We need a small contactor for machine builders who pack a lot of motor starters into one cabinet. It switches a three-phase 5.5 kW motor, 400 V and 12 A, some hundreds of starts a day, plus one signal contact that closes with the motor. The control side gives 230 V, 50 Hz, and it has to pull in from 85 % of that. IEC 60947-4-1 applies. Plan on 300,000 a year.

Keep it within 50 mm wide, 65 high and 65 deep, and under 250 g. It goes on a TH 35-7.5 rail by hand, on and off without a tool, or on a panel with M4 screws at 35 x 50 to 35 x 51 mm. Cabinets are dusty and reach 40 °C, so no more than 4 W of heat at full load. Electricians connect bare 1.5 mm² wire from the front with a screwdriver, and nothing may drop out into the cabinet. A finger mustn't reach live metal (IP20). You should see at a glance whether it's in, but a knock on the front mustn't start the motor. We'll do clip-on add-on blocks later, so leave them something to hold and something that moves with the contacts.

We're a moulding and press shop. Our moulds take four slides at most, and the final line is people at benches who put everything in from one side.

---

## What the motor, the cabinet and the electrician ask

Four circuits open and close together: three at 12 A, 400 V, and the signal contact. With the coil, that makes five terminals above and five below. The closed magnet must outpull all springs at 85 % voltage. The unit must stay on its rail and come off by hand, and a push on the front must not close it.

## Which way the contacts move

| Option | At the brief's limits | Verdict |
|---|---|---|
| Front to back | Fits with a short, wide coil. A push on a visible indicator is then a push towards closing | Loses on the knock |
| Up and down | Both breaks of a pole lie side by side. In 50 mm a bay is about 8.3 wide, so two 3.2 mm tips leave 1.9 mm between them | Loses: the arc can jump there |
| Across the width | Breaks lie 18.8 mm apart, above and below. A push from the front is square to the travel | Chosen |

Across the width, the magnet is 39.2 mm long when open. Two 1 mm cushions and two 1.5 mm walls make 44.2, so the case is 45 wide. In depth, contacts and terminals take 25 mm, the coil 26 and the foot 6: 57 in all.

## Two breaks in each pole

A single break needs a hinge or a flexible conductor. For the same 3.8 mm of opening it also needs a stroke of 4.9 mm instead of 3, and the magnet is weakest at a wide gap. So each pole has a floating bridge that opens 1.9 mm at both ends.

The carrier moves 3 mm, and the last 1.1 mm compresses the contact springs. This gives contact force and a reserve for wear. The spring rate is about 0.76 N/mm: 1.9 mm of compression gives 1.4 N at first touch, and about 2.1 N remains when closed, after some play. The signal contact uses the same parts.

The bridge has 3.6 mm² and the strip's neck 3.5 mm², so 12 A makes at most 3.4 A/mm².

## A magnet that must hold through the zero crossings

The coil has 7,300 turns. Peak flux is 230 / (4.44 x 50 x 7,300) = 0.142 mWb, or 1.31 T in the 9 x 12 mm centre leg. Mean closed pull, B²A/4µ0 over all three poles, is about 67 N. At 85 % voltage it is about 48 N. The springs push back with 4 x 2.1 + 1.9 = 10.3 N.

The flux passes zero 100 times a second, so a copper ring round part of each outer pole delays some of it. How much pull is left at the lowest point is not yet shown. The outer poles touch. The centre pole stays 0.15 mm short, so that leftover magnetism does not hold the armature.

The armature drives the carrier by a tongue, 16 mm behind the carrier's middle. 8.4 N x 16 mm over the 33 mm between the ends of its guides puts about 4 N on each.

## Arcs, fingers and loose screws

The contacts lie behind the terminals, in chambers closed to the front by the housing's roof and to the rear by a partition. Gas leaves up and down through the slits by which the strips slide in. The accessory openings end blind on the roof.

The wire mouth is 6.4 x 4 mm, and the middle of each live pad is cut back to 3.2 mm from its screw's axis. The cover's screwdriver holes narrow from 5.8 to 5.1 mm and the screw head is 5.6, so a loosened screw stays in. It stops against the cover with its point still in the thread.

The indicator is part of the carrier. If a bridge welds, it holds the carrier short of the off position.

## Gripping the rail

Two deep hooks above and two shallow ones below hold the rail. A sprung latch bears on its upper edge. The spring has about 10.5 N/mm and is compressed 1.1 mm on the rail: 12 N, against 1.9 N of weight. The body is pushed down 1.2 mm to free the lower hooks, which takes about 24 N.

## Materials and processes at 300,000 a year

| Piece | Material | Process and what it asks |
|---|---|---|
| Base, housing | PA6-GF30 V0 | injection moulding, four slides each; 0.5° draft |
| Partition | PA6-GF30 V0 | injection moulding, no slides |
| Cover, marker | PA6 V0 | injection moulding; unfilled, for the snaps |
| Carrier, bobbin | PBT-GF30 V0 | injection moulding, two slides each |
| Terminal strips | brass C260 | progressive die; extruded collar for the thread |
| Bridges | copper ETP | stamping; half-sheared spring peg |
| Contact tips | silver-nickel | pressed and sintered; plain discs |
| Clamp plates | steel DC01, temper-rolled | stamping; pierced after forming |
| Terminal screws | 23MnB4 | cold heading, thread rolling, hardening |
| Core, armature | M400-50A | stamped 0.5 mm sheets, riveted, pole faces ground |
| Shading rings | copper ETP | stamping, staked into the core |
| Coil leads | phosphor bronze | progressive die |
| Winding | enamelled copper, 0.095 mm | wound on the bobbin; about half the room is copper |
| Contact springs | stainless 304 | coiled |
| Return and latch springs | spring steel | coiled |
| Cushions | NBR | die cut |
| Latch | acetal | injection moulding; slides on nylon without grease |

The seven 1.6 mm rivets are bought.

## Building it from the front

1. Weld the tips to strips and bridges, then silver-plate them.
2. Put bridges and springs into the carrier, and slide the strips into the housing.
3. Rivet core and armature and stake the rings. Mould the bobbin round its leads, wind it and solder the ends. Join core, return spring and armature to it.
4. Stake the clamp plates on their screws. Snap latch and spring into the base.
5. On the line, everything enters the base from the front: cushions, magnet, partition, carrier, housing with strips, screws, cover, marker.

The housing snaps on by four arms. As it goes down, the coil's two strips slide onto the leads' leaf springs, so no wire is connected on the line.

## Check against the brief

| Target | Verdict |
|---|---|
| 50 x 65 x 65 mm | met: 45 x 58 x 57.2, with the marker 0.2 proud |
| Under 250 g | met: about 195 g |
| 5.5 kW, 400 V, 12 A, hundreds of starts a day | to be tested: arc, wear and temperature |
| Signal contact | met: a fourth bridge on the same carrier |
| Pull-in from 85 % | to be tested; closed, the mean pull is 48 N against 10.3 N of springs, but the lowest pull in the cycle and the pull at 3 mm must be worked out before release |
| IEC 60947-4-1 | to be tested; shortest path through air between poles is estimated at 6.5 mm |
| 4 W at 40 °C | to be tested; estimate 3 W |
| Dusty cabinets | to be tested: a baffle behind each pole's slit shields the tips, but the slits stay open |
| Rail, by hand | met, but 24 N is a firm push |
| M4 at 35 x 50 to 35 x 51 | met with M4 cheese-head screws, which the mounting instructions call for. At 50 their 7 mm heads reach in to 25 - 3.5 = 21.5 mm from the middle, and the body is cut back to 21.4; the slots allow 49.8 to 51.2. Missed with 8 mm heads, which fit only from 50.8 up; room for them at 50 would leave about 0.6 mm of the base's wall. Whether cheese heads alone will do is still to be asked of the buyer |
| 1.5 mm² wire from the front, nothing drops out | met: mouth 6.4 x 4, captive screws and plates |
| IP20 | to be tested; the coil's pads are the closest, at an estimated 0.5 mm from the finger |
| State visible | met: the 4.6 mm wide indicator moves 3 mm in a 10.1 mm window, in full view at both ends |
| Knock on the front | met for a push straight in; sideways shock to be tested, since 1.3 N holds about 50 g, or 2.6 g of acceleration; if a knock closes it, the return spring must be stronger and the pull-in worked out with it |
| Add-on blocks | to be tested with the first block; openings, side grips and a socket in the indicator are there |
| Four slides, one side | met on the final line; the latch is snapped into the base before it |

Trade-offs I accept:
- The latch grips well and so releases stiffly.
- The insulation is laid out for 400 V and is not shown to suit 690 V.
- The armature's necks beside the tongue's slot and the rivets run at about 1.56 T, the price of a 45 mm case.
- A 1.9 mm break does not make an isolator.
- Worn contacts mean a new contactor.

design.py (build123d, millimetres) builds the pieces and their assembly, and ends with product, the parts list, where each made piece names the folder of its shop programs. Part 1 of 2:

FILE: design.py
"""Mini AC contactor, 12 A: three poles and one auxiliary contact, closed by a crosswise E magnet."""
from math import cos, radians, sin, tan

from build123d import *


# x runs across, y from the cover's face to the rear, z up from the middle.
WIDTH, HEIGHT, DEPTH = 45, 58, 57
SIDE_X, BODY_Z, WALL, DRAFT = WIDTH / 2, 22, 1.5, 0.5
FIT, PLAY, EDGE_R, TIP_R = 0.1, 0.2, 0.4, 0.7
SIDES = (1, -1)
SEAM_Y, FLANGE_Y, FLOOR_Y, RAIL_Y = 30.2, 49.2, 51, 52.6

# Terminal bays
PITCH, BAY_W, FIN_Z, FIN_Y, FIN_CHAMFER = 8.6, 7.5, 25.3, 22, 2
BAYS = [PITCH * i for i in range(-2, 3)]
POLES, COIL_X = BAYS[:4], BAYS[4]
ROW_Z, COIL_ROW_Z = 16.3, 16.9
ROWS = [(POLES, ROW_Z), ([COIL_X], COIL_ROW_Z)]
TERMINALS = [(x, s * row) for s in SIDES for xs, row in ROWS for x in xs]
SCREW_D, SCREW_L, HEAD_D, HEAD_H, DRIVER_D = 3, 8, 5.6, 2.4, 5.8
SCREW_PITCH, SCREW_LIFT, POINT_D = 0.5, 5.3, 2.2  # a screw meets the cover before it leaves its thread
NECK_D, NECK_L, HEAD_R, CROSS_L, CROSS_W, CROSS_DEPTH = SCREW_D - 0.65 * SCREW_PITCH, 1.3, 1.3, 3.2, 0.8, 1.6
PAD_Y, PAD_W, PAD_HEEL, PAD_TOE, PAD_BARB, PAD_BARB_Y = 14, BAY_W - FIT, 3.4, 4.2, 0.15, 1.8
MOUTH_W, WELL_W, ROOM_HALF, CROSS_WALL = 6.4, 5.6, 3.2, 4.4  # the last two count from a screw's axis
CLAMP_L, CLAMP_T, CLAMP_FLAT, CLAMP_HOLE, WING_L, WING_R, WING_ANGLE = 6, 1, 4.2, 3.1, 0.8, 0.5, 25
CLAMP_Y = PAD_Y - WING_R * (1 - cos(radians(WING_ANGLE))) - WING_L * sin(radians(WING_ANGLE))
PUNCH_D, PUNCH_DEPTH, STAKED_HOLE = 4.1, 0.2, 2.8
STRIP_T, BEND_R, CORNER_R, COLLAR_H = 1, 0.8, 0.5, 1

# Contacts, between the housing's roof and the partition; x from the middle of a pole
STROKE, OVERTRAVEL = 3, 1.1  # play and flex take about 0.15 of the overtravel
ROOF_Y, CONTACT_Y, TIP_Z, TIP_D, TIP_T = 12.6, 19.2, 9.4, 3.2, 0.6
BLADE_X, BLADE_W, NECK_X = -3, 4.2, -0.6
FIXED_X, BLADE_H = BLADE_X + STRIP_T, CONTACT_Y + BLADE_W / 2 - PAD_Y
BRIDGE_X = FIXED_X + 2 * TIP_T + STROKE - OVERTRAVEL
BRIDGE_L, BRIDGE_W, BRIDGE_T, BRIDGE_R = 2 * TIP_Z + BLADE_W, 3.6, 1, 1
PEG_D, PEG_H = 1.8, 0.5
CARRIER_D, CARRIER_H, WINDOW_L, POCKET_L, POCKET_H = 8.4, 7, 2.4, 5.5, 3
END_X, LEG_X, TONGUE_W, TONGUE_H, TONGUE_BEVEL = 19.6, 16.1, 2.6, 3, 0.8
PARTITION_Y, PARTITION_T, PLUG_H = CONTACT_Y + CARRIER_D / 2 + FIT, 1.2, 1

# Magnet
MAGNET_Y, STACK, CENTRE_LEG, OUTER_LEG = 38, 12, 9, (13, 18.5)
CORE_X, POLE_X, YOKE_X, RESIDUAL_GAP = -END_X, -4, 14, 0.15
BOBBIN_X, FLANGE_T, BOBBIN_D, BOBBIN_H = (-14.8, 7.2), 1.4, 26, 25.6
BOBBIN_L, BOBBIN_AT = BOBBIN_X[1] - BOBBIN_X[0], Vector(sum(BOBBIN_X) / 2, MAGNET_Y, 0)
TUBE_D, TUBE_H, TUBE_R, BUILD = STACK + 2.4, CENTRE_LEG + 2.4, 1, 5.3
START_W, START_DEPTH = 1.2, 0.5
RING_Z, RING_W, RING_T, GROOVE_D, STAKE_L, STAKE_DEPTH = 17.1, 1.2, 1.5, 2.1, 7, 0.3
TOOTH = 2 * (OUTER_LEG[1] - RING_Z)
RING_EYE, RING_SIZE = (STACK + 2 * PLAY, TOOTH - FIT), (STACK + 2 * (PLAY + RING_W), TOOTH + 2 * RING_W)
RIVET_X, RIVET_D, RIVET_HEAD_R, RIVET_HEAD_H = (END_X - BOBBIN_X[0]) / 2, 1.6, 1.4, 1
CORE_RIVETS = [(-RIVET_X, z) for z in (-16, 0, 16)]
ARMATURE_RIVETS = [(RIVET_X, z) for z in (-16, -6, 6, 16)]
RIB_XS, RIB_T, RIB_Y, RIB_Z = (-10, 1, 10.5), 1.2, MAGNET_Y - STACK / 2 - PLAY, OUTER_LEG[0] + 0.5
CUSHION_D, CUSHION_H, CUSHION_T, CUSHION_R = 20, 24, 1, 1

# Coil leads: a cross bar in the bobbin, a foot along x, a leg that leans on the terminal's blade, a ramp
LEAD_X, LEAD_Y, LEAD_Z = BOBBIN_X[1] + FIT, 27.8, TIP_Z + COIL_ROW_Z - ROW_Z
LEAD_W, LEAD_T, LEAD_R, LEAD_LEG, LEAD_LEAN = 3, 0.4, 1.2, 6.2, 10
RAMP_L, RAMP_ANGLE, TAG_L, TAG_W, POST_WALL = 2.4, 50, 7, 0.8, 1
LEAD_FOOT = (COIL_X + FIXED_X - LEAD_X + LEAD_T / 2 + LEAD_LEG * sin(radians(LEAD_LEAN))
             + (LEAD_R + LEAD_T / 2) * (1 - 2 * cos(radians(LEAD_LEAN))))
LEADS = [Plane((LEAD_X, LEAD_Y, s * LEAD_Z), x_dir=(0, 0, 1), z_dir=(0, -1, 0)).location for s in SIDES]

# Cover
COVER_Z, COVER_T, SPINE_Y, BLOCK_Y, TAB_T = 22.7, 0.8, 2.3, 5.4, 1
TAB_STEPS = [(9.8, 16.2), (15.6, 9.7)]  # length, height
CATCH_Y, CATCH_L, CATCH_H, BACKING_X = 12.6, 1.6, 6, SIDE_X - TAB_T - 0.9
MARKER_X, MARKER_W, MARKER_H, MARKER_Y = -11.5, 17, 8, 1.4
CLIP_X, CLIP_Y, CLIP_W, CLIP_T, CLIP_BARB = 5, 8, 2, 0.8, 0.5
SIGHT_X, SIGHT_W, SIGHT_H, SIGHT_Y, LEDGE_W = 7.2, 10.1, 5.8, 3, 1.8
INDICATOR_X, INDICATOR_W, INDICATOR_H, INDICATOR_Y = 9.6, 4.6, 4.4, 1.3
STEM_X, STEM_Y = (8.5, INDICATOR_X + INDICATOR_W / 2), 7
GRIP_Y, GRIP_Z, GRIP_L, GRIP_H, GRIP_DEPTH = 4.4, 10.6, 4.7, 2.8, 0.4
BLOCK_W, GUARD_Y = BAY_W - 0.3, 10
OPENINGS = [  # x, z, width, height
    (BAYS[0], 7.4, 3.5, 3.5), (BAYS[2], 7.2, 3.6, 3.1), (BAYS[3], 7.4, 3.5, 3.5),
    (BAYS[1], -8.1, 2.7, 3.6), (-1.3, -7.6, 3.6, 2.5), (BAYS[3], -8.1, 2.7, 3.6),
    *[(18.6, s * 10.9, 2.1, 2.6) for s in SIDES], *[(19.1, s * 4.8, 3.7, 1.7) for s in SIDES]]

# Snap arms between the shells
ARM_W, ARM_Y, BARB_W, BARB_L, BARB_H = 5, 41.5, 3.6, 2.4, 0.5
ARM_X, INNER_Z = SIDE_X - WALL - ARM_W / 2, BODY_Z - WALL
ROOT_X, ROOT_Z = ARM_X - ARM_W / 2 - FIT, INNER_Z - WALL

# Foot for rail TH 35-7.5, IEC 60715, and for M4 panel screws on 35 x 50 to 35 x 51
RAIL_Z, HOOK_Z, SLOT_Z, HOOK_Y, HOOK_W = 17.6, 16.4, 19.4, 54.2, 3
FIX_X, FIX_Z, FIX_WS, FIX_H, FIX_R, HOLE_Z, HOLE_D = 17.5, 25.25, (4.2, 4.5), 4.7, 1.4, 25.3, 2.8
RELIEF_D, RELIEF_L, RELIEF_DEPTH = 8.4, 13, 0.6
SOCKET_Y, SOCKET_ZS, SOCKET_D = 54.8, (20.8, -20), 2.2
RIM_Z, WEB_X = 27.9, 13
LATCH_W, LATCH_T, LATCH_TRAVEL, LATCH_SEAT, GUIDE_Z, LIP_X = 5.8, 3, 2.5, 18.1, 23.6, 1.9
LATCH_Y, LATCH_Z = RAIL_Y + FIT + LATCH_T / 2, 16.9  # a 35 rail lifts the latch 0.5, and is gripped

# Springs: wire, outer diameter, fitted length
CONTACT_SPRING = (0.3, 2.8, POCKET_L - BRIDGE_T)
RETURN_SPRING = (0.6, 16.8, YOKE_X - BOBBIN_X[1])
LATCH_SPRING = (0.6, 3.1, RIM_Z - LATCH_SEAT)


def at_y(y):
    """A plane that faces the front, y behind the cover's face."""
    return Plane.XZ.offset(-y)


def drafted(part, amount, mode=Mode.ADD, angle=DRAFT):
    """Extrudes the open sketch with mould draft, narrowing away from its plane."""
    plane = part.pending_face_planes[0]
    prisms = extrude(amount=amount, mode=Mode.PRIVATE).solids()
    add([p.draft(p.faces().filter_by(plane, reverse=True), plane, angle if amount > 0 else -angle)
         for p in prisms], mode=mode)


def patches(xs, width, z0, z1, sides=SIDES, mode=Mode.ADD):
    """Sketches a rectangle from z0 to z1 at each x, above and below the middle."""
    with Locations([(x, s * (z0 + z1) / 2) for x in xs for s in sides]):
        Rectangle(width, z1 - z0, mode=mode)


def corners(x0, x1, z0, z1, sides=SIDES, mode=Mode.ADD):
    """Sketches a rectangle and its mirror images left and right, above and below."""
    patches([s * (x0 + x1) / 2 for s in SIDES], x1 - x0, z0, z1, sides, mode)


def band(x0, x1, height, mode=Mode.ADD):
    """Sketches a rectangle from x0 to x1 astride the middle."""
    with Locations(((x0 + x1) / 2, 0)):
        Rectangle(abs(x1 - x0), height, mode=mode)


def blank(outline):
    """Sketches a punched outline of (x, y) or (x, y, corner radius) points."""
    shape = Polygon([p[:2] for p in outline], align=None, mode=Mode.PRIVATE).face()
    for x, y, radius in (p for p in outline if len(p) == 3):
        shape = shape.fillet_2d(radius, [shape.vertices().sort_by_distance((x, y))[0]])
    add(shape)


def make_base():
    with BuildPart() as base:
        with BuildSketch(at_y(FLANGE_Y)):
            RectangleRounded(WIDTH, HEIGHT, 2 * EDGE_R)
        extrude(amount=FLANGE_Y - DEPTH)
        fillet(base.edges().group_by(Axis.Y)[0], EDGE_R)
        with BuildSketch(at_y(SEAM_Y)):
            Rectangle(WIDTH, 2 * BODY_Z)
        extrude(amount=SEAM_Y - RAIL_Y)
        # Rail recess, with a deep hook above and a shallow one below at each side
        with BuildSketch(at_y(RAIL_Y)):
            patches([0], WIDTH + 2, -RAIL_Z, SLOT_Z, [1])
        drafted(base, RAIL_Y - DEPTH, Mode.SUBTRACT, -DRAFT)
        with BuildSketch(Plane.YZ.offset(-SIDE_X), Plane.YZ.offset(SIDE_X - HOOK_W)):
            Polygon((HOOK_Y, HOOK_Z), (DEPTH, HOOK_Z), (DEPTH, BODY_Z), (HOOK_Y - 0.6, SLOT_Z + FIT),
                    (HOOK_Y, SLOT_Z - 0.6), align=None)
            Polygon((HOOK_Y, -HOOK_Z), (HOOK_Y - 0.4, -RAIL_Z - FIT), (DEPTH, -BODY_Z), (DEPTH, -HOOK_Z - 2),
                    (HOOK_Y + 0.8, -HOOK_Z), align=None)
        extrude(amount=HOOK_W)
        # Sockets for the pins that couple two contactors
        with BuildSketch(Plane.YZ.offset(-SIDE_X), Plane.YZ.offset(SIDE_X)):
            with Locations([(SOCKET_Y, z) for z in SOCKET_ZS]):
                Circle(SOCKET_D / 2)
        extrude(amount=HOOK_W, both=True, mode=Mode.SUBTRACT)
        # Magnet room with its seats and guides
        with BuildSketch(at_y(SEAM_Y)):
            Rectangle(WIDTH - 2 * WALL, 2 * INNER_Z)
        drafted(base, SEAM_Y - FLOOR_Y, Mode.SUBTRACT)
        for z, y in ((RIB_Z, MAGNET_Y + STACK / 2 + FIT), (OUTER_LEG[1] + FIT, RIB_Y)):
            with BuildSketch(at_y(FLOOR_Y)):
                patches(RIB_XS, RIB_T, z, BODY_Z - 1)
            drafted(base, FLOOR_Y - y)
        tops = base.edges().filter_by(Axis.X).filter_by_position(Axis.Y, RIB_Y - FIT, RIB_Y + FIT)
        chamfer(tops.filter_by_position(Axis.Z, 1 - INNER_Z, INNER_Z - 1), 0.6)
        # Ramped stop of the bobbin
        with BuildSketch():
            with Locations((BOBBIN_X[1], FLOOR_Y)):
                Polygon((0, 0), (0, -2), (0.8, -3.8), (WALL, -3.8), (WALL, 0), align=None)
        extrude(amount=BOBBIN_H / 2 - 2, both=True)
        # A cushion stands between ribs at each end
        with BuildSketch(at_y(FLOOR_Y)):
            corners(END_X + 0.4, SIDE_X - 1, CUSHION_H / 2 + PLAY, CUSHION_H / 2 + PLAY + RIB_T)
        drafted(base, FLOOR_Y - MAGNET_Y)
        with BuildSketch(at_y(FLOOR_Y)):
            corners(END_X - RIB_T, END_X, 0, CUSHION_H / 4 - 2)
        drafted(base, 5)
        # The left one is squeezed by a fifth and holds the bobbin on its stop; the right one stops the armature
        with BuildSketch(at_y(FLOOR_Y)):
            patches([CORE_X - CUSHION_T - 0.3], RIB_T, CUSHION_H / 4, CUSHION_H / 4 + RIB_T)
            patches([END_X + CUSHION_T + 0.45], RIB_T, CUSHION_H / 4, CUSHION_H / 2 - 2)
        drafted(base, FLOOR_Y - MAGNET_Y + STACK / 2)
        # Windows for the housing's snap arms
        with Locations([(s * ARM_X, ARM_Y + BARB_L / 2, t * BODY_Z) for s in SIDES for t in SIDES]):
            Box(BARB_W + 2 * PLAY, BARB_L, 2 * (WALL + PLAY), mode=Mode.SUBTRACT)
        # The flanges are cored from the rear
        with BuildSketch(at_y(DEPTH)):
            corners(WEB_X + RIB_T, SIDE_X - WALL, BODY_Z + 0.8, RIM_Z)
        drafted(base, DEPTH - FLANGE_Y - 2.5, Mode.SUBTRACT)
        with BuildSketch(at_y(DEPTH)):
            patches([0], 2 * WEB_X, BODY_Z, RIM_Z, [-1])
            corners(LATCH_W / 2 + PLAY, WEB_X, BODY_Z, RIM_Z, [1])
            patches([0], LATCH_W + 3, SLOT_Z, GUIDE_Z, [1], Mode.SUBTRACT)
        drafted(base, DEPTH - FLANGE_Y - RIB_T, Mode.SUBTRACT)
        with BuildSketch(at_y(DEPTH)):
            patches([0], WIDTH - 2 * (HOOK_W + RIB_T), RAIL_Z + RIB_T, BODY_Z - RIB_T, [-1])
        drafted(base, DEPTH - RAIL_Y, Mode.SUBTRACT)
        # Guide of the rail latch: an open channel with a groove at each side
        with BuildSketch(at_y(DEPTH)):
            patches([0], 2 * LIP_X + PLAY, RAIL_Z, RIM_Z, [1])
            patches([0], LATCH_W + 2, GUIDE_Z, RIM_Z, [1])
        drafted(base, DEPTH - RAIL_Y, Mode.SUBTRACT)
        with BuildSketch(at_y(RAIL_Y)):
            corners(LIP_X, LATCH_W / 2 + PLAY, RAIL_Z, HEIGHT / 2, [1])
        extrude(amount=-LATCH_T - FIT - PLAY, mode=Mode.SUBTRACT)
        with BuildSketch(at_y(FLANGE_Y)):
            for s, width in zip(SIDES, FIX_WS):
                with Locations((s * FIX_X, FIX_Z), (s * FIX_X, -FIX_Z)):
                    RectangleRounded(width, FIX_H, FIX_R)
            with GridLocations(PITCH, 2 * HOLE_Z, 3, 2):
                Circle(HOLE_D / 2)
        extrude(amount=FLANGE_Y - RAIL_Y, mode=Mode.SUBTRACT)
        # Shallow flutes clear screw heads of 7 on 50 centres, and of 8 on 51
        with BuildSketch(at_y(FLANGE_Y)):
            with GridLocations(2 * FIX_X, 2 * (BODY_Z - RELIEF_DEPTH) + RELIEF_D, 2, 2):
                Circle(RELIEF_D / 2)
        extrude(amount=RELIEF_L, mode=Mode.SUBTRACT)
    return base.part


def strip_ways(side):
    """The grooves along which one row of strips slides in; the slit of each blade then vents its arc chamber."""
    with BuildPart() as ways:
        for xs, row in ROWS:
            with BuildSketch(at_y(PAD_Y)):
                patches(xs, BAY_W, row - PAD_HEEL, HEIGHT / 2, [side])
                patches(xs, -2 * BLADE_X, row - CROSS_WALL - PLAY, row, [side])
            extrude(amount=-STRIP_T)
            for shift, width, depth, start in (((BLADE_X + FIXED_X + BEND_R) / 2, STRIP_T + BEND_R, BLADE_H, CROSS_WALL),
                                               (0, SCREW_D + STRIP_T, STRIP_T + COLLAR_H, 0)):
                z = row - start - PLAY
                with BuildSketch(Plane.XY.offset(side * z)):
                    patches([x + shift for x in xs], width + PLAY, PAD_Y + PLAY, PAD_Y + depth + PLAY, [1])
                drafted(ways, side * (HEIGHT / 2 - z), angle=-DRAFT)
    return ways.part


def make_housing():
    slope, ways = tan(radians(DRAFT)), [strip_ways(s) for s in SIDES]
    with BuildPart() as housing:
        with BuildSketch(Plane.YZ) as side:
            Polygon((0, 0), (SEAM_Y, 0), (SEAM_Y, BODY_Z), (FIN_Y, BODY_Z), (FIN_Y, FIN_Z - WALL),
                    (FIN_Y - FIN_CHAMFER, FIN_Z), (0, FIN_Z - 0.2), align=None)
            mirror(about=Plane.XZ)
            fillet(side.vertices().group_by(Axis.X)[0], TIP_R)
        extrude(amount=SIDE_X, both=True)
        with BuildSketch(at_y(0)):
            Rectangle(WIDTH, 2 * (COVER_Z + FIT))
            Rectangle(4 * PITCH, HEIGHT)
        extrude(amount=-COVER_T, mode=Mode.SUBTRACT)
        # Five bays between six fins; behind the accessory openings they end blind, on the roof of the arc chambers
        with BuildSketch(at_y(0)):
            patches(BAYS, BAY_W, 0, HEIGHT / 2)
            corners(BACKING_X, SIDE_X, 0, GRIP_Z + GRIP_H / 2 + 1, mode=Mode.SUBTRACT)
            corners(BACKING_X - 0.7, SIDE_X, 0, CATCH_H / 2 + 1, mode=Mode.SUBTRACT)
        drafted(housing, -ROOF_Y, Mode.SUBTRACT)
        with BuildSketch(at_y(0)):
            patches(BAYS, BAY_W, BODY_Z - FIN_Y * slope, HEIGHT / 2)
        drafted(housing, -FIN_Y, Mode.SUBTRACT)
        noses = housing.edges().filter_by(Axis.X).filter_by_position(Axis.Y, COVER_T - 0.01, COVER_T + 0.01)
        fillet(noses.group_by(Axis.Z)[0] + noses.group_by(Axis.Z)[-1], TIP_R)
        for xs, row in ROWS:
            # Cross wall, clamp room, and a wire mouth whose two lips keep the strip down
            with BuildSketch(at_y(ROOF_Y)):
                patches(xs, BAY_W + PLAY, row - CROSS_WALL, row - ROOM_HALF)
            drafted(housing, ROOF_Y - BLOCK_Y - FIT)
            with BuildSketch(at_y(ROOF_Y)):
                patches(xs, BAY_W - 2 * ROOF_Y * slope, row - ROOM_HALF, row + ROOM_HALF)
                patches(xs, MOUTH_W, row, HEIGHT / 2)
            drafted(housing, ROOF_Y - PAD_Y, Mode.SUBTRACT)
            # Arc chamber and screw well; the screw stands behind the well's wall and locks the strip in
            with BuildSketch(at_y(PARTITION_Y)):
                patches(xs, BAY_W, CARRIER_H / 2, row - CROSS_WALL)
                patches(xs, WELL_W, row - ROOM_HALF, row + SCREW_D / 2 + PLAY)
                patches([x + WELL_W / 4 for x in xs], WELL_W / 2, row, INNER_Z - PLAY)
                corners(BACKING_X, SIDE_X, 0, BODY_Z, mode=Mode.SUBTRACT)
                corners(ROOT_X - PLAY, SIDE_X, ROOT_Z - PLAY, BODY_Z, mode=Mode.SUBTRACT)
            drafted(housing, PARTITION_Y - PAD_Y, Mode.SUBTRACT)
        add(ways, mode=Mode.SUBTRACT)
        # The carrier's channel, with a slot for the indicator that the carrier covers
        with BuildSketch(at_y(PARTITION_Y)):
            Rectangle(2 * BACKING_X, CARRIER_H + 2 * PLAY)
        drafted(housing, CARRIER_D + 2 * FIT, Mode.SUBTRACT)
        with BuildSketch(at_y(CONTACT_Y)):
            band(STEM_X[0] - STROKE - PLAY, STEM_X[1] + PLAY, INDICATOR_H + 2 * PLAY)
        drafted(housing, CONTACT_Y - ROOF_Y, Mode.SUBTRACT, -DRAFT)
        # Stepped notch across the pole walls, for the cover's spine and the indicator
        for x0, x1, height, y in ((-WIDTH, WIDTH, TAB_STEPS[1][1], SPINE_Y), (0, COIL_X, SIGHT_H + 2, SIGHT_Y + COVER_T),
                                  (0, PITCH, INDICATOR_H, STEM_Y)):
            with BuildSketch(at_y(y + PLAY)):
                band(x0, x1, height + 2 * PLAY)
            drafted(housing, y + PLAY, Mode.SUBTRACT, -DRAFT)
        # Hollow rear, and four snap arms whose roots fit the base's corners without play
        with BuildSketch(at_y(SEAM_Y)):
            Rectangle(WIDTH - 2 * WALL, 2 * INNER_Z)
            corners(ROOT_X, SIDE_X, ROOT_Z, BODY_Z, mode=Mode.SUBTRACT)
        drafted(housing, SEAM_Y - PARTITION_Y, Mode.SUBTRACT)
        with BuildSketch(at_y(SEAM_Y)):
            patches([ARM_X, -ARM_X], ARM_W, INNER_Z - 1.3, INNER_Z)
        drafted(housing, SEAM_Y - ARM_Y - BARB_L, angle=1.5 * DRAFT)
        with BuildSketch(Plane.YZ.offset(ARM_X), Plane.YZ.offset(-ARM_X)):
            Polygon((ARM_Y, INNER_Z - 0.4), (ARM_Y + BARB_L, INNER_Z - 0.4), (ARM_Y + 0.6, INNER_Z + BARB_H),
                    (ARM_Y + FIT, INNER_Z + BARB_H), align=None)
            mirror(about=Plane.XZ)
        extrude(amount=BARB_W / 2, both=True)
        # Side recesses for the cover's tabs, their catches, and the grips of add-on blocks
        walls = Plane.YZ.offset(SIDE_X), Plane.YZ.offset(-SIDE_X)
        with BuildSketch(*walls):
            for length, height in TAB_STEPS:
                RectangleRounded(2 * (length + PLAY), height + 2 * PLAY, 0.7)
        extrude(amount=TAB_T + FIT / 2, both=True, mode=Mode.SUBTRACT)
        with BuildSketch(*walls):
            band(CATCH_Y - FIT, CATCH_Y + CATCH_L + PLAY, CATCH_H + 2 * PLAY)
        extrude(amount=TAB_T + 0.7, both=True, mode=Mode.SUBTRACT)
        with BuildSketch(*walls):
            patches([GRIP_Y], GRIP_L, GRIP_Z - GRIP_H / 2, GRIP_Z + GRIP_H / 2)
        extrude(amount=GRIP_DEPTH, both=True, mode=Mode.SUBTRACT)
    return housing.part


def make_partition():
    """Shuts the arc chambers toward the magnet, and is the rear guide of the carrier."""
    side, top, rear = SIDE_X - WALL - PLAY, INNER_Z - PLAY, PARTITION_Y + PARTITION_T
    with BuildPart() as partition:
        with BuildSketch(at_y(PARTITION_Y)):
            Rectangle(2 * side, 2 * top)
            corners(ROOT_X - PLAY, SIDE_X, ROOT_Z - PLAY, BODY_Z, mode=Mode.SUBTRACT)
            band(LEG_X - STROKE - PLAY, SIDE_X, CARRIER_H + 2 * PLAY, Mode.SUBTRACT)
            patches([COIL_X - 1], WELL_W, LEAD_Z - LEAD_W / 2 - 0.5, LEAD_Z + LEAD_W / 2 + 0.5, mode=Mode.SUBTRACT)
        extrude(amount=-PARTITION_T)
        # A plug enters each chamber, so that the pole walls end in grooves
        with BuildSketch(at_y(PARTITION_Y)):
            patches(POLES, BAY_W - 2 * FIT, CARRIER_H / 2 + PLAY, ROW_Z - CROSS_WALL - FIT)
            corners(BACKING_X - FIT, SIDE_X, 0, BODY_Z, mode=Mode.SUBTRACT)
        drafted(partition, PLUG_H, angle=20)
        # A baffle behind each vent slit keeps wire ends and dirt off the tips
        with BuildSketch(at_y(PARTITION_Y)):
            patches([x - WELL_W / 4 for x in POLES], WELL_W / 2 - 0.6, ROW_Z - ROOM_HALF + 0.3, ROW_Z - SCREW_D / 2 - PLAY)
        drafted(partition, PARTITION_Y - CONTACT_Y + BLADE_W / 2, angle=2 * DRAFT)
        # Ribs stand on those of the base and keep the magnet down; others keep the cushions and the bobbin down
        flanges = [BOBBIN_X[0] + FLANGE_T / 2, BOBBIN_X[1] - FLANGE_T / 2]
        ends = [s * (side - RIB_T / 2) for s in SIDES]
        for xs, z0, z1, y in ((RIB_XS, RIB_Z, top, RIB_Y),
                              (ends, CARRIER_H, CUSHION_H / 2, FLOOR_Y - CUSHION_D - PLAY),
                              (flanges, 0, CARRIER_H / 2, MAGNET_Y - BOBBIN_D / 2)):
            with BuildSketch(at_y(rear)):
                patches(xs, RIB_T, z0, z1)
            drafted(partition, rear - y)
    return partition.part


def make_cover():
    with BuildPart() as cover:
        with BuildSketch(at_y(0)):
            Rectangle(WIDTH, 2 * COVER_Z)
            corners(SIDE_X - GRIP_DEPTH, SIDE_X, TAB_STEPS[0][1] / 2, GRIP_Z + GRIP_H / 2 + PLAY, mode=Mode.SUBTRACT)
        extrude(amount=-COVER_T)
        # Stepped side tabs, each with a barb inside
        for length, height in TAB_STEPS:
            with BuildSketch(at_y(COVER_T)):
                corners(SIDE_X - TAB_T, SIDE_X, 0, height / 2)
            drafted(cover, COVER_T - length)
            fillet(cover.edges().filter_by(Axis.X).group_by(Axis.Y)[-1], 0.5)
        with BuildSketch():
            x = SIDE_X - TAB_T + PLAY
            Polygon((x, CATCH_Y), (x, CATCH_Y + CATCH_L), (x - 0.8, CATCH_Y + 0.3), (x - 0.8, CATCH_Y), align=None)
            mirror(about=Plane.YZ)
        extrude(amount=CATCH_H / 2, both=True)
        # Spine and window frame
        with BuildSketch(at_y(COVER_T)):
            Rectangle(WIDTH - TAB_T, TAB_STEPS[1][1])
            band(MARKER_X + MARKER_W / 2 + 2, SIGHT_X - SIGHT_W / 2 - 1, MARKER_H, Mode.SUBTRACT)
            band(COIL_X - BAY_W / 2, SIDE_X - TAB_T, SIGHT_H, Mode.SUBTRACT)
        extrude(amount=COVER_T - SPINE_Y)
        with BuildSketch(at_y(SPINE_Y)):
            with Locations((SIGHT_X, 0)):
                Rectangle(SIGHT_W + 2, SIGHT_H + 2)
        extrude(amount=SPINE_Y - SIGHT_Y - COVER_T)
        # A guide block and a ribbed finger guard for each terminal
        for xs, row in ROWS:
            with BuildSketch(at_y(COVER_T)):
                patches(xs, BLOCK_W, row - CROSS_WALL + 0.4, row + BLOCK_W / 2)
            drafted(cover, COVER_T - BLOCK_Y)
            with BuildSketch(at_y(COVER_T)):
                patches(xs, BLOCK_W, COVER_Z - 1, COVER_Z)
                patches(xs, COVER_T, row + ROOM_HALF, COVER_Z)
            drafted(cover, COVER_T - GUARD_Y)
        # The holes pass a size 1 screwdriver, and narrow to less than a screw's head
        with BuildSketch(at_y(0)):
            with Locations(TERMINALS):
                Circle(DRIVER_D / 2)
        drafted(cover, -BLOCK_Y, Mode.SUBTRACT, 3.5)
        # Accessory openings and indicator window
        with BuildSketch(at_y(0)):
            for x, z, width, height in OPENINGS:
                with Locations((x, z)):
                    Rectangle(width, height)
            band(SIGHT_X - SIGHT_W / 2, SIGHT_X + SIGHT_W / 2, SIGHT_H)
        drafted(cover, -SIGHT_Y, Mode.SUBTRACT)
        with BuildSketch(at_y(SIGHT_Y)):
            band(SIGHT_X - SIGHT_W / 2 + LEDGE_W, SIGHT_X + SIGHT_W / 2, SIGHT_H)
        extrude(amount=-COVER_T, mode=Mode.SUBTRACT)
        # Marker pocket with its pry notch, and a hole and catch wall for each of the marker's clips
        with BuildSketch(at_y(0)):
            band(MARKER_X - MARKER_W / 2, MARKER_X + MARKER_W / 2, MARKER_H)
            band(MARKER_X, MARKER_X + MARKER_W / 2 + 1, MARKER_H - 2)
        extrude(amount=-MARKER_Y, mode=Mode.SUBTRACT)
        clips = [MARKER_X + s * CLIP_X for s in SIDES]
        with BuildSketch(at_y(MARKER_Y)):
            patches(clips, CLIP_W + 2 * PLAY, MARKER_H / 2 - 2 * CLIP_T, MARKER_H / 2)
        extrude(amount=MARKER_Y - SPINE_Y, mode=Mode.SUBTRACT)
        with BuildSketch(at_y(SPINE_Y)):
            patches(clips, CLIP_W + 2 * PLAY, MARKER_H / 2, TAB_STEPS[1][1] / 2)
        drafted(cover, SPINE_Y - CLIP_Y + 0.55)
    return cover.part


def make_marker():
    edge = MARKER_H / 2 - FIT
    with BuildPart() as marker:
        with BuildSketch(at_y(MARKER_Y)):
            RectangleRounded(MARKER_W - 2 * FIT, 2 * edge, 0.3)
        extrude(amount=MARKER_Y + 0.2)
        # Four spring clips; their barbs slope both ways, so that the marker can be prised out
        with BuildSketch(*[Plane.YZ.offset(s * CLIP_X) for s in SIDES]):
            Polygon((MARKER_Y, edge), (MARKER_Y, edge - CLIP_T - FIT), (CLIP_Y + 3 * CLIP_BARB, edge - CLIP_T + FIT),
                    (CLIP_Y + 3 * CLIP_BARB, edge - FIT), (CLIP_Y, edge + CLIP_BARB),
                    (CLIP_Y - 0.7, edge + FIT / 2), align=None)
            mirror(about=Plane.XZ)
        extrude(amount=CLIP_W / 2, both=True)
    return marker.part


def spring_pockets():
    """A spring's pocket is shut toward the next pole and opens only onto the partition; its seat grips the end coil."""
    with BuildPart() as pockets:
        with BuildSketch(at_y(-POCKET_H / 2)):
            for x in POLES:
                band(x + BRIDGE_X + WINDOW_L - PLAY, x + BRIDGE_X + POCKET_L - 0.5, POCKET_H)
                band(x + BRIDGE_X + WINDOW_L, x + BRIDGE_X + POCKET_L, CONTACT_SPRING[1] - FIT / 2)
        drafted(pockets, -CARRIER_D, angle=-DRAFT)
    return pockets.part


def tongue_outline(nose, height, mode=Mode.ADD):
    """Sketches the carrier's tongue or its slot; the nose is bevelled where the centre leg's flux parts round it."""
    half = [(nose, height / 2 - TONGUE_BEVEL), (nose + TONGUE_BEVEL, height / 2), (LEG_X + TONGUE_W, height / 2)]
    Polygon([(x, -z) for x, z in half] + half[::-1], align=None, mode=mode)


def make_carrier():
    pockets = spring_pockets()
    with BuildPart() as carrier:
        # Bar with a window for each bridge, and its leg
        for s in SIDES:
            with BuildSketch():
                band(POLES[0] + BRIDGE_X - 1, END_X, CARRIER_D)
                patches([(LEG_X + END_X) / 2], END_X - LEG_X, 0, MAGNET_Y - STACK / 2 - 0.5 - CONTACT_Y, [1])
                for x in POLES:
                    band(x + BRIDGE_X, x + BRIDGE_X + WINDOW_L, BRIDGE_W + PLAY, Mode.SUBTRACT)
                band(LEG_X + 0.4, END_X - RIB_T, BRIDGE_W, Mode.SUBTRACT)
            drafted(carrier, s * CARRIER_H / 2)
        add(pockets, mode=Mode.SUBTRACT)
        # Tongue in the armature
        with BuildSketch(at_y(MAGNET_Y - CONTACT_Y)):
            tongue_outline(LEG_X, TONGUE_H)
        extrude(amount=MAGNET_Y - CONTACT_Y - CARRIER_D / 2)
        end = carrier.faces().sort_by(Axis.Y)[-1]
        chamfer(end.edges(), 0.7, 1.2, reference=end)
        # Indicator on its stem, with a socket that drives add-on blocks
        with BuildSketch(at_y(STEM_Y - CONTACT_Y)):
            band(*STEM_X, INDICATOR_H)
        extrude(amount=STEM_Y - CONTACT_Y + CARRIER_D / 2 - FIT)
        with BuildSketch(at_y(STEM_Y - CONTACT_Y)) as head:
            band(INDICATOR_X - INDICATOR_W / 2, INDICATOR_X + INDICATOR_W / 2, INDICATOR_H)
            chamfer(head.vertices().group_by(Axis.X)[0], 0.8)
        extrude(amount=STEM_Y - INDICATOR_Y)
        with BuildSketch(at_y(INDICATOR_Y - CONTACT_Y)):
            band(INDICATOR_X - 0.8, INDICATOR_X + 1.3, 2.6)
        drafted(carrier, -4.5, Mode.SUBTRACT)
    return carrier.part


def barbed_edge(side):
    """Two barbs on a terminal pad's edge, which bite into its groove; the points run anticlockwise."""
    return [(side * (PAD_W / 2 + out), side * (y + along))
            for y in (-PAD_BARB_Y, PAD_BARB_Y) for along, out in ((-0.4, 0), (0, PAD_BARB), (0.4, 0))]


def strip_outline(blade_end, radius=()):
    """The upper fixed strip about its screw, with the blade reaching to blade_end."""
    side, end, waist = PAD_W / 2, PAD_TOE, -PAD_HEEL
    near, far = TIP_Z - ROW_Z + BLADE_W / 2, TIP_Z - ROW_Z - BLADE_W / 2
    return [(-side, end), *barbed_edge(-1), (-side, waist, CORNER_R), (NECK_X, waist, CORNER_R), (NECK_X, near, CORNER_R),
            (blade_end, near, *radius), (blade_end, far, *radius), (-BLADE_X - FIT, far, CORNER_R),
            (-BLADE_X - FIT, waist), (side, waist), *barbed_edge(1), (side, end)]


def toe_notch():
    """Between the two ears that lie under the housing's lips, the pad's toe is cut back out of a finger's reach."""
    half = [(MOUTH_W / 2, PAD_TOE), (MOUTH_W / 2 - (PAD_TOE - ROOM_HALF), ROOM_HALF, CORNER_R)]
    return half + [(-x, *rest) for x, *rest in half[::-1]]


def make_upper_strip():
    root = FIXED_X + BEND_R
    with BuildPart() as strip:
        with BuildSketch():
            blank(strip_outline(root) + toe_notch())
        extrude(amount=STRIP_T)
        bend = strip.faces().filter_by_position(Axis.X, root - 0.01, root + 0.01)
        revolve(bend, Axis((root, 0, -BEND_R), (0, -1, 0)), 90)
        extrude(strip.faces().sort_by(Axis.Z)[0], BLADE_H - STRIP_T - BEND_R)
        fillet(strip.edges().filter_by(Axis.X).group_by(Axis.Z)[0], CORNER_R)
        # Extruded collar, tapped M3
        Cylinder((SCREW_D + STRIP_T) / 2, COLLAR_H, align=(Align.CENTER, Align.CENTER, Align.MAX))
        Hole(SCREW_D / 2)
    return strip.part


def make_lower_strip():
    return make_upper_strip().mirror(Plane.YZ)


def make_bridge():
    with BuildPart() as bridge:
        with BuildSketch():
            RectangleRounded(BRIDGE_W, BRIDGE_L, BRIDGE_R)
        extrude(amount=BRIDGE_T)
        # Half-sheared peg for the spring
        with Locations((0, 0, BRIDGE_T)):
            Cylinder(PEG_D / 2, 2 * PEG_H)
        Cylinder(PEG_D / 2, 2 * PEG_H, mode=Mode.SUBTRACT)
    return bridge.part


def make_tip():
    with BuildPart() as tip:
        with BuildSketch():
            Circle(TIP_D / 2)
        extrude(amount=TIP_T)
        chamfer(tip.edges().sort_by(Axis.Z)[-1], 0.15)
    return tip.part


def e_outline(back, yoke, face):
    """Sketches an E lamination."""
    band(back, face, 2 * OUTER_LEG[1])
    patches([(yoke + face) / 2], abs(face - yoke), CENTRE_LEG / 2, OUTER_LEG[0], mode=Mode.SUBTRACT)


def make_core(stock=0):
    face = POLE_X + stock
    with BuildPart() as core:
        with BuildSketch(Plane.XZ):
            e_outline(CORE_X, BOBBIN_X[0], face)
            band(face - RESIDUAL_GAP, face, CENTRE_LEG, Mode.SUBTRACT)
            patches([POLE_X], 2 * GROOVE_D, RING_Z - TOOTH / 2 - RING_W - FIT, RING_Z - TOOTH / 2, mode=Mode.SUBTRACT)
            patches([POLE_X - GROOVE_D + (RING_T + FIT) / 2], RING_T + FIT, RING_Z + RING_EYE[1] / 2 - STAKE_DEPTH,
                    OUTER_LEG[1], mode=Mode.SUBTRACT)
            with Locations(CORE_RIVETS):
                Circle(RIVET_D / 2, mode=Mode.SUBTRACT)
        extrude(amount=STACK / 2, both=True)
    return core.part


def make_armature(stock=0):
    with BuildPart() as armature:
        with BuildSketch(Plane.XZ):
            e_outline(END_X, YOKE_X, POLE_X + STROKE - stock)
            tongue_outline(LEG_X - FIT, TONGUE_H + 2 * PLAY, Mode.SUBTRACT)  # no play on the driving side
            with Locations(ARMATURE_RIVETS):
                Circle(RIVET_D / 2, mode=Mode.SUBTRACT)
        extrude(amount=STACK / 2, both=True)
    return armature.part


def make_shading_ring(staked=True):
    with BuildPart() as ring:
        with BuildSketch():
            RectangleRounded(*RING_SIZE, RING_W)
            Rectangle(*RING_EYE, mode=Mode.SUBTRACT)
            if staked:  # the outer bar is driven into the core's notch
                for y, mode in ((RING_EYE[1] / 2, Mode.ADD), (RING_SIZE[1] / 2, Mode.SUBTRACT)):
                    with Locations((0, y - STAKE_DEPTH / 2)):
                        Trapezoid(STAKE_L, STAKE_DEPTH, 15, rotation=180, mode=mode)
        extrude(amount=RING_T)
    return ring.part


def make_coil_lead():
    """A leaf spring on a cross bar, of which one end is the solder tag and the other keys it in the bobbin."""
    with BuildPart() as lead:
        with BuildSketch(Plane.YZ):
            with BuildLine():
                run = Line((0, LEAD_T / 2), (-LEAD_FOOT, LEAD_T / 2))
                for angle, length in ((-90 - LEAD_LEAN, LEAD_LEG), (RAMP_ANGLE, RAMP_L)):
                    arc = JernArc(run @ 1, run % 1, LEAD_R + LEAD_T / 2, angle)
                    run = Line(arc @ 1, arc @ 1 + (arc % 1) * length)
            trace(line_width=LEAD_T)
        extrude(amount=LEAD_W / 2, both=True)
        Box(2 * TAG_L, TAG_W, LEAD_T, align=(Align.CENTER, Align.MAX, Align.MIN))
    return lead.part


def bobbin_leads():
    return [Pos(-BOBBIN_AT) * at * make_coil_lead() for at in LEADS]


def make_bobbin():
    leads = bobbin_leads()
    with BuildPart() as bobbin:
        with BuildSketch(Plane.YZ):
            RectangleRounded(BOBBIN_D, BOBBIN_H, 1)
        extrude(amount=BOBBIN_L / 2, both=True)
        for s in SIDES:
            with BuildSketch(Plane.XZ):
                Rectangle(BOBBIN_L - 2 * FLANGE_T, 2 * BOBBIN_H)
            drafted(bobbin, s * BOBBIN_D, Mode.SUBTRACT, -DRAFT)
        with BuildSketch(Plane.YZ):
            half = [(TUBE_D / 2, 0.07 - TUBE_H / 2, TUBE_R), (TUBE_D / 2, TUBE_H / 2 - 0.07, TUBE_R), (0, TUBE_H / 2)]
            blank(half + [(-y, -z, *r) for y, z, *r in half])
        extrude(amount=BOBBIN_L / 2, both=True)
        for s in SIDES:
            with BuildSketch(Plane.YZ):
                Rectangle(STACK + 2 * PLAY, CENTRE_LEG + 2 * PLAY)
            drafted(bobbin, s * BOBBIN_L, Mode.SUBTRACT, -DRAFT)
        # The winding's start lies in a groove of the flange, clear of the layers
        with BuildSketch(Plane.XZ):
            patches([BOBBIN_L / 2 - FLANGE_T], 2 * START_DEPTH, TUBE_H / 2 + FIT, TUBE_H / 2 + FIT + START_W, [1])
        drafted(bobbin, BOBBIN_D, Mode.SUBTRACT, -DRAFT)
        # A bar outside the flange holds both leads; their tags stand free above and below, to be wrapped and dipped
        with Locations(Vector(LEAD_X + TAG_W / 2 + PLAY, LEAD_Y - LEAD_T / 2, 0) - BOBBIN_AT):
            Box(TAG_W + 2 * POST_WALL, LEAD_T + 2 * POST_WALL, BOBBIN_H)
        add(leads, mode=Mode.SUBTRACT)
    return bobbin.part


def make_winding():  # its wrap of tape is not drawn
    with BuildPart() as winding:
        with BuildSketch(Plane.YZ):
            RectangleRounded(TUBE_D + 2 * BUILD, TUBE_H + 2 * BUILD, TUBE_R + BUILD)
            RectangleRounded(TUBE_D, TUBE_H, TUBE_R, mode=Mode.SUBTRACT)
        extrude(amount=BOBBIN_L / 2 - FLANGE_T, both=True)
    return winding.part


def make_cushion():
    with BuildPart() as cushion:
        with BuildSketch():
            RectangleRounded(CUSHION_D, CUSHION_H, CUSHION_R)
        extrude(amount=CUSHION_T)
    return cushion.part


def make_latch():
    """Presses the rail into the lower hooks; pushing the contactor down against it frees them."""
    side = LATCH_W / 2
    nose, seat, catch = HOOK_Z - RAIL_Z, LATCH_SEAT - LATCH_Z, GUIDE_Z + FIT / 2 - LATCH_Z
    with BuildPart() as latch:
        # Crossbar that bears on the rail's edge, and two barbed legs
        with BuildSketch(Plane.XZ):
            Polygon((0, 0), (side, 0), (side, catch), (side + 0.6, catch), (side + 0.6, catch + 0.5), (side, catch + 2),
                    (side - 0.8, catch + 2), (side - 0.8, seat), (0, seat), align=None)
            mirror(about=Plane.YZ)
        extrude(amount=LATCH_T / 2, both=True)
        # Ramped nose behind the rail's lip
        with BuildSketch(Plane.YZ):
            Polygon((-0.4, 0), (-0.2, nose), (0.6, nose), (LATCH_T / 2, 0), align=None)
        extrude(amount=side, both=True)
        # The pin guides the spring, and ends the travel as the rail meets the base
        with BuildSketch(Plane.XY.offset(seat)):
            Circle(PEG_D / 2 - FIT)
        extrude(amount=RIM_Z - LATCH_SEAT - LATCH_TRAVEL)
    return latch.part


def make_clamp_plate(staked=True):
    """Both wings are turned down, which keeps a wire against the screw."""
    with BuildPart() as plate:
        Box(CLAMP_FLAT, CLAMP_L, CLAMP_T, align=(Align.CENTER, Align.CENTER, Align.MIN))
        revolve(plate.faces().sort_by(Axis.X)[-1], Axis((CLAMP_FLAT / 2, 0, -WING_R), (0, 1, 0)), WING_ANGLE)
        extrude(plate.faces().sort_by(Axis.X)[-1], WING_L)
        mirror(about=Plane.YZ)
        Hole((STAKED_HOLE if staked else CLAMP_HOLE) / 2)
        if staked:  # a ring punch closes the hole round the screw's neck, which still turns in it
            Cylinder(PUNCH_D / 2, 2 * PUNCH_DEPTH, mode=Mode.SUBTRACT)
    return plate.part


def coil_spring(wire, outer, length):
    with BuildPart() as spring:
        with BuildSketch():
            Circle(outer / 2)
            Circle(outer / 2 - wire, mode=Mode.SUBTRACT)
        extrude(amount=length)
    return spring.part


def make_contact_spring():
    return coil_spring(*CONTACT_SPRING)


def make_return_spring():
    return coil_spring(*RETURN_SPRING)


def make_latch_spring():
    return coil_spring(*LATCH_SPRING)


def cross_outline():
    arm = [(CROSS_L / 2, -CROSS_W / 2), (CROSS_L / 2, CROSS_W / 2), (CROSS_W / 2, CROSS_W / 2)]
    half = arm + [(-y, x) for x, y in arm]
    return half + [(-x, -y) for x, y in half]


def make_screw():
    """M3 pan head screw; the rolled thread stands proud of the neck and keeps the clamp plate on it."""
    with BuildPart() as screw:
        with BuildSketch(Plane.XZ):
            blank([(0, -SCREW_L), (POINT_D / 2, -SCREW_L), (SCREW_D / 2, (SCREW_D - POINT_D) / 2 - SCREW_L),
                   (SCREW_D / 2, -NECK_L), (NECK_D / 2, -NECK_L), (NECK_D / 2, 0), (HEAD_D / 2, 0),
                   (HEAD_D / 2, HEAD_H, HEAD_R), (0, HEAD_H)])
        revolve()
        with BuildSketch(Plane.XY.offset(HEAD_H)):  # the cross recess has straight walls
            blank(cross_outline())
        extrude(amount=-CROSS_DEPTH, mode=Mode.SUBTRACT)
    return screw.part


def make_rivet():
    with BuildPart() as rivet:
        with BuildSketch(Plane.XZ):
            head = [(RIVET_D / 2, 0), (RIVET_HEAD_R, 0), (RIVET_HEAD_R, RIVET_HEAD_H, 0.9), (0, RIVET_HEAD_H)]
            blank([(r, -STACK - z, *rest) for r, z, *rest in head[::-1]] + head)
        revolve()
    return rivet.part


def point(x, y, z):
    """A point of the product, which stands on its lower flange."""
    return [x, y, z + HEIGHT / 2]


def copies(name, first, last):
    return [f"{name}-{i}" for i in range(first, last + 1)]


def put(names, way, travel):
    return {"put": names, "from": way, "travel": travel}

if __name__ == "__main__":
    FRONT, RIGHT, LEFT = (90, 0, 0), (0, 90, 90), (0, -90, 90)
    tip, rivet, screw, clamp_plate = make_tip(), make_rivet(), make_screw(), make_clamp_plate()
    upper_strip, lower_strip, cushion = make_upper_strip(), make_lower_strip(), make_cushion()
    bridge, contact_spring, ring, lead = make_bridge(), make_contact_spring(), make_shading_ring(), make_coil_lead()
    assembly = Compound(children=[
        Location(point(0, 0, 0)) * make_base(),  # Base-1
        Location(point(0, 0, 0)) * make_housing(),  # Housing-1
        Location(point(0, 0, 0)) * make_partition(),  # Partition-1
        Location(point(0, 0, 0)) * make_cover(),  # Cover-1
        Location(point(MARKER_X, 0, 0)) * make_marker(),  # Marker-1
        Location(point(0, CONTACT_Y, 0)) * make_carrier(),  # Carrier-1
        *[Location(point(x, PAD_Y + STRIP_T, z), FRONT) * upper_strip for x, z in TERMINALS if z > 0],  # Upper strip
        *[Location(point(x, PAD_Y + STRIP_T, z), (90, 0, 180)) * lower_strip for x, z in TERMINALS if z < 0],  # Lower strip
        *[Location(point(x, CLAMP_Y, z), FRONT) * clamp_plate for x, z in TERMINALS],  # Clamp plate
        *[Location(point(x, CLAMP_Y - CLAMP_T, z), FRONT) * screw for x, z in TERMINALS],  # Terminal screw
        *[Location(point(x + BRIDGE_X, CONTACT_Y, 0), RIGHT) * bridge for x in POLES],  # Bridge
        *[Location(point(x + FIXED_X, CONTACT_Y, s * TIP_Z), RIGHT) * tip for s in SIDES for x in POLES],  # Contact tip
        *[Location(point(x + BRIDGE_X, CONTACT_Y, s * TIP_Z), LEFT) * tip for s in SIDES for x in POLES],  # Contact tip
        *[Location(point(x + BRIDGE_X + BRIDGE_T, CONTACT_Y, 0), RIGHT) * contact_spring for x in POLES],  # Contact spring
        Location(point(0, MAGNET_Y, 0)) * make_core(),  # Core-1
        Location(point(0, MAGNET_Y, 0)) * make_armature(),  # Armature-1
        *[Location(point(x, MAGNET_Y - STACK / 2, z), FRONT) * rivet for x, z in CORE_RIVETS + ARMATURE_RIVETS],  # Rivet
        *[Location(point(POLE_X - GROOVE_D, MAGNET_Y, s * RING_Z), (0, 90, s * 90)) * ring for s in SIDES],  # Shading ring
        Location(point(*BOBBIN_AT)) * make_bobbin(),  # Bobbin-1
        Location(point(*BOBBIN_AT)) * make_winding(),  # Winding-1
        *[Location(point(0, 0, 0)) * at * lead for at in LEADS],  # Coil lead
        Location(point(BOBBIN_X[1], MAGNET_Y, 0), RIGHT) * make_return_spring(),  # Return spring-1
        *[Location(point(x, FLOOR_Y - CUSHION_D / 2, 0), LEFT) * cushion for x in (CORE_X, END_X + CUSHION_T)],  # Cushion
        Location(point(0, LATCH_Y, LATCH_Z)) * make_latch(),  # Rail latch-1
        Location(point(0, LATCH_Y, LATCH_SEAT)) * make_latch_spring(),  # Latch spring-1
    ])

    front, rear, right, left, above, below = [0, -1, 0], [0, 1, 0], [1, 0, 0], [-1, 0, 0], [0, 0, 1], [0, 0, -1]
    poles, terminals = list(enumerate(POLES, 1)), list(enumerate(TERMINALS, 1))
    loosened = 360 * SCREW_LIFT / SCREW_PITCH
    strips = copies("Upper strip", 1, 4) + copies("Lower strip", 1, 4)
    pads = copies("Upper strip", 1, 5) + copies("Lower strip", 1, 5)
    product = {
        "name": "Mini AC magnetic contactor",
        "yearly": 300000,
        "pieces": {
            "Base": {"folder": "base", "material": "PA6-GF30 V0", "finish": "#555657 plastic"},
            "Housing": {"folder": "housing", "material": "PA6-GF30 V0", "finish": "#555657 plastic"},
            "Partition": {"folder": "partition", "material": "PA6-GF30 V0", "finish": "#555657 plastic"},
            "Cover": {"folder": "cover", "material": "PA6 V0", "finish": "#dcdcda plastic"},
            "Marker": {"folder": "marker", "material": "PA6 V0", "finish": "white plastic"},
            "Carrier": {"folder": "carrier", "material": "PBT-GF30 V0", "finish": "#262626 plastic"},
            "Upper strip": {"folder": "upper_strip", "material": "brass C260", "finish": "silver"},
            "Lower strip": {"folder": "lower_strip", "material": "brass C260", "finish": "silver"},
            # The clamp plate's strip is temper-rolled, DC01+C590
            "Clamp plate": {"folder": "clamp_plate", "material": "steel DC01", "finish": "zinc steel", "set": True},
            "Terminal screw": {"folder": "screw", "material": "bolt steel 23MnB4", "finish": "zinc steel"},
            "Bridge": {"folder": "bridge", "material": "copper ETP", "finish": "silver"},
            "Contact tip": {"folder": "tip", "material": "silver contact AgNi", "finish": "silver"},
            "Contact spring": {"folder": "contact_spring", "material": "stainless steel 304", "finish": "stainless steel"},
            "Core": {"folder": "core", "material": "electrical steel M400-50A", "finish": "steel"},
            "Armature": {"folder": "armature", "material": "electrical steel M400-50A", "finish": "steel"},
            "Rivet": {"bought": "RIVET 1.6x12"},  # named and drawn as set; it is bought 2 longer, with one head
            "Shading ring": {"folder": "shading_ring", "material": "copper ETP", "finish": "copper", "set": True},
            "Bobbin": {"folder": "bobbin", "material": "PBT-GF30 V0", "finish": "#e8e2cf plastic"},
            "Winding": {"folder": "winding", "material": "copper winding", "finish": "copper"},
            "Coil lead": {"folder": "coil_lead", "material": "phosphor bronze", "finish": "silver", "flexible": True},
            "Return spring": {"folder": "return_spring", "material": "spring steel", "finish": "steel"},
            "Cushion": {"folder": "cushion", "material": "rubber NBR", "finish": "black rubber"},
            # Only the latch's two 0.8 legs flex, as it enters its guide; crossbar and nose are stiff
            "Rail latch": {"folder": "latch", "material": "acetal (POM)", "finish": "black plastic", "flexible": True},
            "Latch spring": {"folder": "latch_spring", "material": "spring steel", "finish": "steel"},
        },
        "bodies": {
            "frame": ["Base-1"],
            # The carrier's tongue has 0.1 of play in the armature, and is not fast in it
            "carrier": ["Carrier-1", "Armature-1", *copies("Rivet", 4, 7), *copies("Contact spring", 1, 4)],
            **{f"bridge {i}": [f"Bridge-{i}", f"Contact tip-{i + 8}", f"Contact tip-{i + 12}"] for i, _ in poles},
            "latch": ["Rail latch-1"],
            **{f"screw {i}": [f"Terminal screw-{i}"] for i, _ in terminals},
            **{f"clamp {i}": [f"Clamp plate-{i}"] for i, _ in terminals},
        },
        "joins": [
            ["Housing-1", "Base-1", "snap"], ["Cover-1", "Housing-1", "snap"], ["Marker-1", "Cover-1", "snap"],
            # A strip grips its groove by four barbs
            *[[pad, "Housing-1", "press"] for pad in pads],
            # The tips are resistance welded
            *[[f"Contact tip-{i}", on, "weld"] for i, on in enumerate(strips + 2 * copies("Bridge", 1, 4), 1)],
            *[[name, "Core-1", "stake"] for name in copies("Rivet", 1, 3)],
            *[[name, "Armature-1", "stake"] for name in copies("Rivet", 4, 7)],
            *[[name, "Core-1", "stake"] for name in copies("Shading ring", 1, 2)],
            *[["Bobbin-1", name, "overmould"] for name in copies("Coil lead", 1, 2)],
            ["Winding-1", "Bobbin-1", "linked"],
        ],
        "joints": [
            {"name": "close", "type": "slide", "on": "frame", "moves": "carrier", "at": point(0, CONTACT_Y, 0),
             "axis": left, "range": [0, STROKE]},
            *[{"name": f"overtravel {i}", "type": "slide", "on": "carrier", "moves": f"bridge {i}",
               "at": point(x + BRIDGE_X, CONTACT_Y, 0), "axis": right, "range": [0, OVERTRAVEL]} for i, x in poles],
            {"name": "latch", "type": "slide", "on": "frame", "moves": "latch", "at": point(0, LATCH_Y, LATCH_SEAT),
             "axis": above, "range": [0, LATCH_TRAVEL]},
            *[{"name": f"screw {i}", "type": "screw", "on": "frame", "moves": f"screw {i}", "at": point(x, PAD_Y, z),
               "axis": front, "pitch": SCREW_PITCH, "range": [0, loosened]} for i, (x, z) in terminals],
            *[{"name": f"clamp {i}", "type": "slide", "on": "frame", "moves": f"clamp {i}", "at": point(x, PAD_Y, z),
               "axis": front, "range": [0, SCREW_LIFT]} for i, (x, z) in terminals],
        ],
        "stops": [
            {"joint": "close", "at": 0, "between": ["Armature-1", "Cushion-2"]},
            {"joint": "close", "at": STROKE, "between": ["Armature-1", "Core-1"]},
            *[{"joint": f"overtravel {i}", "at": 0, "between": [f"Bridge-{i}", "Carrier-1"]} for i, _ in poles],
            *[{"joint": "latch", "at": at, "between": ["Rail latch-1", "Base-1"]} for at in (0, LATCH_TRAVEL)],
            *[{"joint": f"screw {i}", "at": 0, "between": [f"Clamp plate-{i}", pad]} for i, pad in enumerate(pads, 1)],
            *[{"joint": f"screw {i}", "at": loosened, "between": [f"Terminal screw-{i}", "Cover-1"]}
              for i, _ in terminals],
        ],
        "followers": [
            {"joint": f"overtravel {i}", "between": [f"Contact tip-{i + 8}", f"Contact tip-{i}"], "toward": -1}
            for i, _ in poles],
        "loops": [  # a screw's neck turns in its clamp plate and takes it along, with 0.5 of end play
            {"between": [f"clamp {i}", f"screw {i}"], "at": point(x, CLAMP_Y - CLAMP_T / 2, z), "axis": front}
            for i, (x, z) in terminals],
        "springs": [
            {"copy": "Return spring-1", "from": ["frame", point(BOBBIN_X[1], MAGNET_Y, 0)],
             "to": ["carrier", point(YOKE_X, MAGNET_Y, 0)]},
            *[{"copy": f"Contact spring-{i}", "from": [f"bridge {i}", point(x + BRIDGE_X + BRIDGE_T, CONTACT_Y, 0)],
               "to": ["carrier", point(x + BRIDGE_X + POCKET_L, CONTACT_Y, 0)]} for i, x in poles],
            {"copy": "Latch spring-1", "from": ["latch", point(0, LATCH_Y, LATCH_SEAT)],
             "to": ["frame", point(0, LATCH_Y, RIM_Z)]},
        ],
        "harnesses": [
            {"name": f"Coil end {i}", "after": "Winding-1",
             "ends": {"coil": {"on": "Winding-1", "by": "lead", "out": [0, -0.2, s],
                               "at": point(BOBBIN_X[1] - FLANGE_T - 0.4, MAGNET_Y - TUBE_D / 2 - BUILD + PLAY,
                                           s * (TUBE_H + START_W) / 2)},
                      "tag": {"on": f"Coil lead-{i}", "by": "solder", "out": [-1, 0, -s],
                              "at": point(LEAD_X, LEAD_Y - LEAD_T / 2, s * (LEAD_Z + TAG_L - 1))}},
             "runs": [["coil", 10, "tag"]],
             "wires": [[f"A{i}", "coil.1", "tag.1", "AWG32 PTFE 600 V white", 0.02]]} for i, s in enumerate(SIDES, 1)],
